Subject: 30 mL dispensing syringe barrel with piston

Hello,

We pack light-curing adhesive for electronics assemblers, who dispense it in small air-driven shots. We need a disposable 30 mL dispensing syringe barrel with its piston, used once and thrown away. We expect to buy 2,000,000 sets a year and aim to pay no more than EUR 0.20 a set.

The adhesive cures in light below 470 nm, so that light must stay out, yet operators must see how much is left. Any trace of silicone spoils the bond. The product meets adhesive, ink, water and an ethanol wipe, at 5 to 38 °C.

It must fit what our customers own:
- An air adapter, up to 6.9 bar. Its O-ring plug reaches 8 mm into a 22.6 mm bore. Its two hooks lock by a quarter turn on a two-eared flange, 44.5 mm over the ears, 29 mm across and 3.8 to 4.2 mm thick. They bear from 15 mm off the axis outwards.
- Needle tips and caps for a male Luer lock to ISO 80369-7.

Filled and ready to dispense, but without adapter and tip, it may be at most 135 mm long, because the robot heads have no more room. We pay for disposal by weight, so an empty set should stay under 15 g.

The adhesive is expensive: no more than 0.2 mL may stay behind in an emptied set. We put the piston in ourselves, by hand, so that should take no more than 40 N. We then pump the adhesive in through the outlet, and it must not trap air.

Please send us a proposal.

Regards,
Purchasing, adhesives packing

---

**What the air and the volume demand**

The adapter fixes the bore at 22.6 mm, an area of π × 22.6² / 4 = 401 mm². Two numbers follow.

- Stroke for 30 mL: 30,000 / 401 = 74.8 mm.
- Thrust at 6.9 bar: 0.69 MPa × 401 mm² = 277 N. The adapter hangs this load on the two ears, about 138 N each.

The load cases are pressure in the tube, the hooks' pull on the ears, and the hand push that inserts the piston. I also want the plain tube to hold three times the working pressure.

**Getting the last adhesive out**

| Choice | Taken | Alternative | Why the alternative loses |
|---|---|---|---|
| Drive | Free piston, air behind it | Piston on a rod | The rod stands out by at least the stroke when full: 118 + 75 = 193 mm, against 135 mm |
| Seal | Two lips moulded on the piston | Rigid piston with an O-ring | A third piece to buy and fit, at a EUR 0.20 target |
| Closed end | 120° cone | Flat end, 1.8 mm thick | Its edge bends at about 0.75 × 0.69 × (11.3 / 1.8)² = 20 MPa; the cone's inner corner is estimated at 15 MPa |
| Bore | Parallel | 0.5° draft a side | The bore changes by 1.3 mm over the stroke, far more than a lip can follow |
| Colour | Translucent amber | Clear, or opaque black | Clear lets the curing light in; black hides the level |

The piston's nose has the same cone as the barrel's seat, so they meet face to face. A plain nose would shut its groove off there, with the air in it. Two channels down the cone, 1 mm wide and 0.3 mm deep, keep the groove open to the outlet. What remains is about 0.11 mL around the nose, in its groove and in the channels, and 0.07 mL in the outlet.

**A seal that needs no grease**

Silicone is forbidden, so the piston must slide dry. LDPE is soft enough for thin sprung lips and works against a stiffer polypropylene bore.

Both lips measure 22.85 mm, a squeeze of 0.25 mm on the diameter. If bore and piston each stray by 0.1 mm the wrong way, 0.05 mm remains. Creep and cold take some of that, so the loosest pairs must be tested for leaks after storage, at 5 °C.

The front lip is about 0.4 mm thick and ends in a 0.08 mm edge. A groove 1.5 mm deep lies inside it, where the adhesive's pressure spreads the lip outwards. The rear lip thins from 0.7 to 0.2 mm around an open cup, where the air does the same. The lines on which they wipe are 11.8 mm apart, which keeps the piston straight. Between them the waist is 21.7 mm across and clears the bore by 0.45 mm a side.

At the bottom, the front lip stops about 0.1 mm short of the radius that leads into the seat. It therefore wipes parallel bore to the end.

The mouth opens to 25.0 mm and narrows to the bore over 3 mm. This catches a lip that starts 1 mm off centre, and eases in the adapter's O-ring.

**How thick the tube should be**

The wall is 1.35 mm at the flange and 1.25 mm at the shoulder. At the thin end the hoop stress is 0.69 × 22.6 / (2 × 1.25) = 6.2 MPa, or 19 MPa at three times the pressure.

Pressure alone would allow less, but the ears also bend this wall, and there is no strength to spare there. Another 0.2 mm would add about 1.4 g and use up most of what is left of the weight allowance.

**Hanging 277 N on two ears**

The flange is solid, 3.8 mm thick, with a 1.2 mm fillet to the tube. Coring it would save resin and cooling time, but a softer flange passes more bending into the tube wall.

Two low ribs cross each ear, 15.6 and 19 mm from the axis and 0.25 mm high. With them the flange is 4.05 mm thick, within the hooks' range. The hooks must reach the inner rib. On the outer one alone, the lever from the tube's face grows from 2.95 to 6.35 mm.

**The Luer outlet**

The nozzle is 3.98 mm at its tip with a 6% taper, and stands 2.4 mm proud of a 10.5 mm collar. The collar's thread has two starts, an 8.0 mm root and 7.0 mm crests.

The pitch is the standard's 2.5 mm. An unscrewing core that forms at most 0.3 of the diameter would give only 2.4 mm. On that, a hub with two lugs would merely turn 4% further, but a hub with a full thread would feel the difference. The core is therefore cut to 2.5 mm, by another moulder if need be, which may make the tool dearer.

**Pieces and tools for two million a year**

| Piece | Material | Process | What it asks of the shape |
|---|---|---|---|
| Barrel, 1 | PP medical, amber | Injection moulding | Even tube wall, thicker only just below the flange (not in the model yet); about 1° of draft on flange, collar and outlet |
| Piston, 1 | LDPE, white | Injection moulding | Hollow back; shallow lips that can be stripped from solid rings |

The barrel's flange needs an estimated 18 s to cool. One cavity would need 2,000,000 × 18 / 3,600 = 10,000 hours a year for cooling alone, more than a year has, so the tool has several cavities.

A parallel bore doesn't release by itself. A cylinder draws the long polished core pin while the shut mould backs the flange. No release agent is allowed.

Two jaws form the outside and open sideways, leaving a fine seam on the tube but none in the bore. Pushing the tube out of an unsplit cavity would want about 0.5° a side. That makes it 1.7 mm wider at the flange than at the shoulder and adds nearly 3 g, which breaks the weight limit.

In the piston's tool, each lip forms in an unbroken ring and carries no seam. Two slides form the waist between the rings.

No bought part goes into the set. Adapter, tips and caps are sold separately.

**From the mould to the adhesive**

1. Mould both pieces, let them rest until shrinkage settles, then gauge bore and lips.
2. Pack barrels and pistons loose, in equal numbers.
3. With the outlet open, push the piston in, nose first, until it seats.
4. Fit the filling coupler, draw the air out through the outlet down to 10 mbar, then pump the adhesive in the same way. It drives the piston back.
5. Cap the outlet. For use, fit the adapter and a tip.

Without the vacuum, up to 0.18 mL of air ahead of the seated piston could stay in the adhesive. At 10 mbar, 0.18 × 10 / 1,013 = 0.002 mL of it is left. The filling line needs a vacuum pump for this, and a valve that changes the coupler from air to adhesive.

**Check against the brief**

| Target | Verdict |
|---|---|
| 30 mL | Met: the full piston stands 13.3 mm inside the mouth, clear of the 8 mm plug |
| At most 135 mm long | Met: 118.4 mm |
| Under 15 g | To be checked once the thicker wall below the flange is sized: about 13 g as drawn, which leaves about 2 g for it |
| At most 0.2 mL left | To be tested: 0.18 mL from the geometry as drawn, but a film of about 4 µm left on the wall would use up the rest |
| Adapter fit | Met on sizes: bore 22.6 mm, flange 44.5 × 29 mm, 4.05 mm over the ribs against 3.8 to 4.2 mm; scatter and sink have to be gauged on moulded flanges |
| 6.9 bar | Plain tube met at 6.2 MPa, since even three times the pressure gives 19 MPa against 33; ears missed, at up to 35 MPa against 33; shoulder, ears and piston to be tested |
| Luer lock to ISO 80369-7 | To be tested: the pitch is the standard's 2.5 mm; try the real tips and caps, and claim no conformity before the standard's own tests are passed |
| Insertion at most 40 N | To be tested: estimated peak 15 N; the tightest pairs, with 0.45 mm of squeeze, will need more |
| Filling must not trap air | To be tested: of the 0.18 mL of air ahead of the seated piston, the vacuum leaves 0.002 mL; filling without the vacuum would miss this |
| Light below 470 nm, level visible | To be tested on moulded amber walls, and through the white piston, which light reaches from the open mouth |
| No silicone; fluids; 5 to 38 °C | Materials and tooling chosen for it; to be tested with the adhesive |
| 2,000,000 a year | To be tested on the production tools; several cavities serve it |
| EUR 0.20 a set | Not costed; two moulded pieces, no separate seal and no rod serve it, but resin, machine time and tools must be priced before release |

The weakest spot is the root of the ears. I estimate 27 MPa if the adapter's base supports the ear tips and 35 MPa if it doesn't, against a yield stress of about 33 MPa at room temperature and less at 38 °C. An ear that gives way frees the adapter under air, so the tube's wall must grow thicker just below the flange, inside the hooks' 15 mm. How thick has to be worked out for twofold safety against yield at 38 °C without the base's help; it will add weight. Proof-test it in the real adapter. The shoulder's inner corner would yield locally at three times the pressure, so burst needs a test too.

I also accept these limits:
- The thick flange may sink a little.
- The barrel shrinks onto its core pin, so release depends on polish and resin grade.
- Robots should grip near the flange, since squeezing the middle makes the bore oval.
- The piston must never be pushed into a capped barrel, because its lips let no air out.

**Not yet fit for compressed air**

The model below still has the thin wall, which holds up its release. Put air on a barrel only behind a guard until the thicker wall has passed its proof test and the shoulder its burst test.

design.py (build123d, millimetres) builds the pieces and their assembly, and ends with product, the parts list, where each made piece names the folder of its shop programs. Its other words: bodies: what moves as one, the first standing still; joints: a tree, each at 0 in the pose drawn; after: joints that move first; holds_by: the pair that keeps a setting, or hand, or load; stops: copies that meet at the end of a range; order: each copy with the way it comes from, and how far; show: about six seconds of the product at work; stands: false if it is held, hung or bolted down; comes_out: pulls right out; yearly: how many are made in a year; spec: the ratings, loads, sizes and flows of such a product; turn: leaves its place by turning.

FILE: design.py
"""Amber 30 mL air-powered dispensing barrel with its wiper piston."""
from math import cos, pi, radians, sin, tan

from build123d import *


MILLILITRES, BAR = 30, 6.9

# Barrel: z runs from the mouth to the nozzle
LENGTH = 118.4
TUBE_D, SHOULDER_D = 25.3, 25.1
SHOULDER_Z = 103
CONE = 30  # slope of the shoulder and the piston's nose
ROOT_R, SHOULDER_R, NECK_R = 1.2, 3, 0.8
BORE_D = 22.6  # parallel, so that the lips seal all the way
LEAD_IN, LEAD_IN_L = 1.2, 3  # catches a piston that starts aside, and eases the adapter's O-ring in
SHOULDER_WALL, SEAT_R = 1.8, 0.8  # the seat has the nose's cone, and its radius begins past the bottomed front lip
DRAFT = 1

# Flange: solid, since the hooks of the twist-on air adapter hang the whole thrust on its ears, and cored ones would overbend the tube's wall
FLANGE_L, FLANGE_W, FLANGE_T = 44.5, 29, 3.8
EAR_R = 11.5
FLANK = 31  # from the flat
EDGE_R = 0.5
RIBS = [(15.6, 11), (19, 8)]  # distance from the axis, length
RIB_W, RIB_H, RIB_DRAFT = 0.8, 0.25, 30

# Male Luer lock, to the sizes of ISO 80369-7
LUER_D, LUER_TAPER, LUER_L = 3.98, 0.06, 9.5
LUER_PROUD = 2.4
COLLAR_D, RIM_R, TIP_R = 10.5, 0.3, 0.2
THREAD_D, THREAD_STARTS = 8, 2  # right hand, crests 7.0
THREAD_PITCH = 2.5  # the standard's: a core held to 0.3 d would give 2.4, which a hub with a full thread would feel
OUTLET_D, FLOOR_R = 2.7, 0.5

# Piston: z runs from the rear lip to the nose
SQUEEZE = 0.25  # of both lips on the diameter: it outlasts 0.1 of scatter in each piece
LIP_D = BORE_D + SQUEEZE
SKIRT_L = 13
LAND = 1
REAR_RISE, FRONT_RISE = 0.06, 0.15  # each land is all but cylindrical, and rises a little to the line on which it wipes
HEEL_L, HEEL_DROP = 1.2, 0.45  # the rounded rear edge, behind its land
BLEND_R, BLEND = 3, 8  # the arc by which the waist eases into the rear land
LIP_T, BEVEL = 0.08, 0.35  # the front lip is bevelled inside to a feather edge
WAIST_D = 21.7
NOSE_D, NOSE_PROUD, NOSE_R = 20.8, 1.1, 2.5
GROOVE_DEPTH, GROOVE_FLOOR = 1.5, 0.32  # frees the front lip, which the fluid spreads from here
CHANNEL_W, CHANNEL_DEPTH, CHANNEL_IN = 1, 0.3, 1  # two, from this far off the axis: they let the groove's air out when the nose is seated
PISTON_WALL = 1.4  # the back is an open cup, whose waist bears the air pressure
HEEL_T, REAR_ROOT_T, FLARE_L = 0.2, 0.7, 6  # the rear lip, which the air spreads: edge, root, and where the full wall begins
CUP_R, GROOVE_R = 2, 0.12

SLOPE, LEAN = tan(radians(CONE)), tan(radians(DRAFT))
COLLAR_END = LENGTH - LUER_PROUD
COLLAR_FLOOR = LENGTH - LUER_L
# The two helical ribs are listed, and the collar is drawn plain at their root
LUER_THREAD = {"male": False, "d": THREAD_D, "pitch": THREAD_PITCH, "starts": THREAD_STARTS, "lead": THREAD_STARTS * THREAD_PITCH,
               "from": [0, 0, COLLAR_END], "to": [0, 0, COLLAR_FLOOR]}
SEAT_Z = SHOULDER_Z + (SHOULDER_D - BORE_D) / 2 * SLOPE - SHOULDER_WALL / cos(radians(CONE))
THROAT_R = OUTLET_D / 2 + LUER_L * LEAN
THROAT_Z = SEAT_Z + (BORE_D / 2 - THROAT_R) * SLOPE
CUP_D = LIP_D - 2 * (HEEL_DROP + HEEL_T)
NOSE_APEX = SKIRT_L + NOSE_PROUD + NOSE_D / 2 * SLOPE
PISTON_L = NOSE_APEX - NOSE_R / cos(radians(CONE)) + NOSE_R


def round_corners(sketch, *corners):
    """Rounds corners of a half section, each given as (point, radius)."""
    for point, radius in corners:
        fillet(sketch.vertices().sort_by_distance(point)[0], radius)


def make_barrel():
    neck_r = COLLAR_D / 2 + LUER_L * LEAN
    root = (TUBE_D / 2, FLANGE_T)
    shoulder = (SHOULDER_D / 2, SHOULDER_Z)
    neck = (neck_r, SHOULDER_Z + (SHOULDER_D / 2 - neck_r) * SLOPE)
    rim, tip = (COLLAR_D / 2, COLLAR_END), (LUER_D / 2, LENGTH)
    nozzle_root = ((LUER_D + LUER_TAPER * LUER_L) / 2, COLLAR_FLOOR)
    collar_root = (THREAD_D / 2, COLLAR_FLOOR - (THREAD_D / 2 - nozzle_root[0]) * SLOPE)  # the floor follows the seat
    seat = (BORE_D / 2, SEAT_Z)
    with BuildPart() as barrel:
        # Flange: two round ears, straight flanks and two flats
        with BuildSketch():
            with BuildLine():
                ear = CenterArc((FLANGE_L / 2 - EAR_R, 0), EAR_R, 0, 90 - FLANK)
                flank = PolarLine(ear @ 1, (FLANGE_W / 2 - (ear @ 1).Y) / sin(radians(FLANK)), 180 - FLANK)
                Line(flank @ 1, (0, FLANGE_W / 2))
                mirror(about=Plane.YZ)
                mirror(about=Plane.XZ)
            make_face()
        extrude(amount=FLANGE_T, taper=DRAFT)
        fillet(barrel.edges().group_by(Axis.Z)[-1], EDGE_R)

        # Two grip ribs on each ear
        with BuildSketch(Plane.XY.offset(FLANGE_T)):
            for x, length in RIBS:
                with Locations((x, 0), (-x, 0)):
                    SlotOverall(length, RIB_W, rotation=90)
        extrude(amount=RIB_H, taper=RIB_DRAFT)

        # Tube, shoulder, collar and nozzle
        with BuildSketch(Plane.XZ) as outside:
            Polygon((0, FLANGE_T), root, shoulder, neck, rim,
                    (THREAD_D / 2, COLLAR_END), collar_root, nozzle_root, tip, (0, LENGTH), align=None)
            round_corners(outside, (shoulder, SHOULDER_R), (neck, NECK_R), (rim, RIM_R),
                          (collar_root, FLOOR_R), (nozzle_root, FLOOR_R), (tip, TIP_R))
        revolve(axis=Axis.Z)
        fillet(barrel.edges().sort_by_distance((0, *root))[0], ROOT_R)

        # Lead-in, bore, conical seat and outlet
        with BuildSketch(Plane.XZ) as inside:
            Polygon((0, 0), (BORE_D / 2 + LEAD_IN, 0), (BORE_D / 2, LEAD_IN_L), seat,
                    (THROAT_R, THROAT_Z), (OUTLET_D / 2, LENGTH), (0, LENGTH), align=None)
            round_corners(inside, (seat, SEAT_R))
        revolve(axis=Axis.Z, mode=Mode.SUBTRACT)
    return barrel.part


def make_piston():
    lip_r, waist_r, nose_r = LIP_D / 2, WAIST_D / 2, NOSE_D / 2
    rear_land, front_land = (lip_r - REAR_RISE, HEEL_L + LAND), (lip_r - FRONT_RISE, SKIRT_L - LAND)
    groove_z = SKIRT_L - GROOVE_DEPTH
    groove_r = nose_r + (GROOVE_DEPTH + NOSE_PROUD) * LEAN
    groove_out, groove_in = (groove_r + GROOVE_FLOOR, groove_z), (groove_r, groove_z)
    cup_r = nose_r - PISTON_WALL
    cup_corner = (cup_r, NOSE_APEX - cup_r * SLOPE - PISTON_WALL / cos(radians(CONE)))
    lip_root, flare = (rear_land[0] - REAR_ROOT_T, rear_land[1]), (waist_r - PISTON_WALL, FLARE_L)
    with BuildPart() as piston:
        # Rounded heel, rear land, waist, front land with its feather edge, ring groove and blunt nose
        with BuildSketch(Plane.XZ) as outside:
            with BuildLine():
                land = Line((lip_r, HEEL_L), rear_land)
                TangentArc(land @ 0, (lip_r - HEEL_DROP, 0), tangent=-(land % 0))
                blend = JernArc(rear_land, land % 1, BLEND_R, BLEND)
                ThreePointArc(blend @ 1, (waist_r, (HEEL_L + SKIRT_L) / 2), front_land)
                tip = CenterArc((0, PISTON_L - NOSE_R), NOSE_R, 90 - CONE, CONE)
                Polyline(front_land, (lip_r, SKIRT_L), (lip_r - LIP_T, SKIRT_L), (lip_r - LIP_T - BEVEL, SKIRT_L - BEVEL),
                         groove_out, groove_in, (nose_r, SKIRT_L + NOSE_PROUD), tip @ 0)
                Polyline(tip @ 1, (0, 0), (lip_r - HEEL_DROP, 0))
            make_face()
            round_corners(outside, (groove_out, GROOVE_R), (groove_in, GROOVE_R))
        revolve(axis=Axis.Z)

        # Cup: its wall thins out to the rear lip
        with BuildSketch(Plane.XZ) as cup:
            with BuildLine():
                crown = CenterArc((0, PISTON_L - NOSE_R), NOSE_R - PISTON_WALL, 90 - CONE, CONE)
                Polyline(crown @ 0, cup_corner, flare, lip_root, (CUP_D / 2, 0), (0, 0), crown @ 1)
            make_face()
            round_corners(cup, (cup_corner, CUP_R), (flare, CUP_R), (lip_root, CUP_R))
        revolve(axis=Axis.Z, mode=Mode.SUBTRACT)

        # Two air channels down the nose's cone, from the outlet to the groove
        channel_apex = NOSE_APEX - CHANNEL_DEPTH / cos(radians(CONE))
        with BuildSketch(Plane.XZ):
            Polygon((CHANNEL_IN, channel_apex - CHANNEL_IN * SLOPE), (lip_r, channel_apex - lip_r * SLOPE),
                    (lip_r, NOSE_APEX), (CHANNEL_IN, NOSE_APEX), align=None)
            mirror(about=Plane.YZ)
        extrude(amount=CHANNEL_W / 2, both=True, mode=Mode.SUBTRACT)
    return piston.part


ROLL = 40
AXIS_Z = (FLANGE_L / 2 - EAR_R) * sin(radians(ROLL)) + EAR_R
MOUTH = Vector(0, 0, AXIS_Z)
BARREL = Pos(MOUTH) * Rot(ROLL, 0, 0) * Location(Plane.YZ)
PISTON_AT, PISTON_WAY = Vector(57, -50.1, 13.6), Vector(0.9, 0.405, -0.165).normalized()
PISTON = Location(Plane(PISTON_AT, z_dir=PISTON_WAY))

# The piston's way: back past the flange, by half a turn into line with the mouth, and down the bore
CARRY = (PISTON_WAY + Vector(1, 0, 0)).normalized()
IN_LINE = MOUTH + Vector((PISTON_AT - MOUTH).dot(CARRY) / CARRY.X, 0, 0)
FLUSH = -IN_LINE.X  # rear lip level with the mouth
OUT = FLUSH - PISTON_L - 8
EMPTY = FLUSH + THROAT_Z + THROAT_R * SLOPE - NOSE_APEX  # nose on its seat
BORE_AREA = pi * BORE_D**2 / 4
FULL = EMPTY - MILLILITRES * 1000 / BORE_AREA

if __name__ == "__main__":
    assembly = Compound(children=[
        BARREL * make_barrel(),  # Barrel-1
        PISTON * make_piston(),  # Piston-1
    ])


def on(place, x, y, z):
    return list((place * Pos(x, y, z)).position)


def push(act, curve, *also):
    """A stroke of the piston, against the lips."""
    return {"act": act, "joint": "piston.slide", "from": curve[0][0], "to": curve[-1][0], "grip": "Piston-1",
            "at": on(PISTON, 0, 0, PISTON_L - PISTON_WALL), "hold": "Barrel-1", "by": [["Piston-1", "Barrel-1"], *also],
            "curve": curve, "source": "worked"}


def fit(act, mate, by, z, curve):
    """Ware that is sold separately goes on or off the barrel, which is gripped at z."""
    # The other hand turns or pushes the mate, which is not drawn
    return {"act": act, "mate": mate, "from": curve[0][0], "to": curve[-1][0], "grip": "Barrel-1",
            "at": on(BARREL, 0, TUBE_D / 2, z), "by": by, "curve": curve, "source": "usual values"}


BY_FLANGE, BY_NOZZLE = 14, 95  # where the tube is gripped: squeezed midway, it goes oval
LUER_BY = ["Luer taper", "thread"]
LUER_ON = [[0, 0], [20, 5], [220, 10], [270, 100]]
LUER_OFF = [[270, 60], [250, 10], [20, 5], [0, 0]]
FRONT_DRAG, DRAG, BREAKAWAY = 2, 11, 13  # N, dry and without pressure: the front lip alone, both lips, and both from rest
FRONT_ENTRY, REAR_ENTRY = 4, 15  # N, as the lead-in squeezes each lip
AIR_DRAG, AIR_BREAKAWAY = 54, 60  # N of the thrust at full pressure, which spreads both lips
FRONT_IN, REAR_IN = FLUSH + LEAD_IN_L - SKIRT_L, FLUSH + LEAD_IN_L - HEEL_L  # where each wiping edge reaches the bore

product = {
    "name": "Amber dispensing syringe barrel with piston",
    "yearly": 2000000,
    "pieces": {
        "Barrel": {"folder": "barrel", "material": "PP medical", "finish": "#80201c plastic", "threads": [LUER_THREAD]},
        "Piston": {"folder": "piston", "material": "LDPE", "finish": "#ebecee plastic"},
    },
    "bodies": {"barrel": ["Barrel-1"], "piston": ["Piston-1"]},
    "joints": [{"name": "piston", "type": "turn-slide", "on": "barrel", "moves": "piston",
                "at": list((PISTON_AT + IN_LINE) / 2), "axis": [1, 0, 0], "about": list(CARRY),
                "range": {"slide": [OUT, EMPTY], "turn": [-180, 0]}, "after": {"piston.slide": OUT, "piston.turn": -180},
                "comes_out": True, "holds_by": ["Piston-1", "Barrel-1"]}],
    "stops": [{"joint": "piston.slide", "at": EMPTY, "between": ["Piston-1", "Barrel-1"]}],
    "order": [{"put": ["Barrel-1"]}, {"put": ["Piston-1"], "from": [0, 0, 1], "travel": 30}],
    "show": [{"move": {"piston.slide": OUT}, "seconds": 1},
             {"move": {"piston.turn": -180}, "seconds": 1},
             {"move": {"piston.slide": EMPTY}, "seconds": 1.5},
             {"move": {"piston.slide": FULL}, "seconds": 1, "steady": True},
             {"move": {"piston.slide": EMPTY}, "seconds": 2, "steady": True}],
    "stands": False,
    "spec": {
        # Mouth and flange also take the trade's 30 mL air adapter
        "mates": [["Barrel-1", "luer male lock"]],
        "wetted": ["Barrel-1", "Piston-1"], "meets": ["adhesive", "ink", "water", "ethanol"], "range_c": [5, 38], "bar": BAR, "grams": 13,
        # The adapter's hooks hang the air's thrust on the inner rib of each ear
        "loads": [{"in": "Barrel-1", "bar": BAR},
                  *[{"on": "Barrel-1", "newtons": BAR / 10 * BORE_AREA / 2, "way": [-1, 0, 0], "at": on(BARREL, side * RIBS[0][0], 0, FLANGE_T + RIB_H)}
                    for side in (1, -1)]],
        # With the piston in, air fills the bore behind it and the adhesive runs only from its nose
        "flows": [{"of": "adhesive", "bar": BAR, "in": on(BARREL, 0, 0, LEAD_IN_L), "out": on(BARREL, 0, 0, LENGTH - 1), "bore": OUTLET_D}],
        # The lips pass no air, so the piston goes to the bottom while the nozzle is open, and the barrel is filled through the nozzle
        "acts": [
            push("insert piston, nozzle open", [[OUT, 0], [FRONT_IN - 0.4, 0], [FRONT_IN, FRONT_ENTRY], [FRONT_IN + 0.5, FRONT_DRAG],
                                                [REAR_IN - LAND - 0.5, FRONT_DRAG], [REAR_IN, REAR_ENTRY], [REAR_IN + 1, DRAG], [EMPTY, DRAG]]),
            fit("luer lock, filling coupler on", "luer female lock", LUER_BY, BY_NOZZLE, LUER_ON),
            push("fill: the fluid drives the piston back", [[EMPTY, 0], [EMPTY - 0.2, BREAKAWAY], [EMPTY - 1, DRAG], [FULL, DRAG]]),
            fit("luer lock, filling coupler off", "luer female lock", LUER_BY, BY_NOZZLE, LUER_OFF),
            fit("luer lock, tip cap on", "luer female lock", LUER_BY, BY_NOZZLE, LUER_ON),
            fit("push air adapter in", "air adapter", ["adapter O-ring"], BY_FLANGE, [[0, 0], [LEAD_IN_L, 15], [LEAD_IN_L + 1, 8], [8, 8]]),
            fit("twist air adapter on", "air adapter", ["adapter O-ring", "hooks on the ears"], BY_FLANGE, [[0, 0], [5, 100], [70, 120], [90, 200]]),
            fit("luer lock, tip cap off", "luer female lock", LUER_BY, BY_NOZZLE, LUER_OFF),
            fit("luer lock, tip on", "luer female lock", LUER_BY, BY_NOZZLE, LUER_ON),
            push("syringe plunger, by air", [[FULL, 0], [FULL + 0.2, AIR_BREAKAWAY], [FULL + 1, AIR_DRAG], [EMPTY, AIR_DRAG]], "air pressure on the lips"),
            fit("twist air adapter off", "air adapter", ["adapter O-ring", "hooks on the ears"], BY_FLANGE, [[90, 200], [70, 120], [0, 100]]),
            fit("pull air adapter out", "air adapter", ["adapter O-ring"], BY_FLANGE, [[8, 12], [7, 8], [LEAD_IN_L, 8], [0, 0]]),
        ],
    },
}
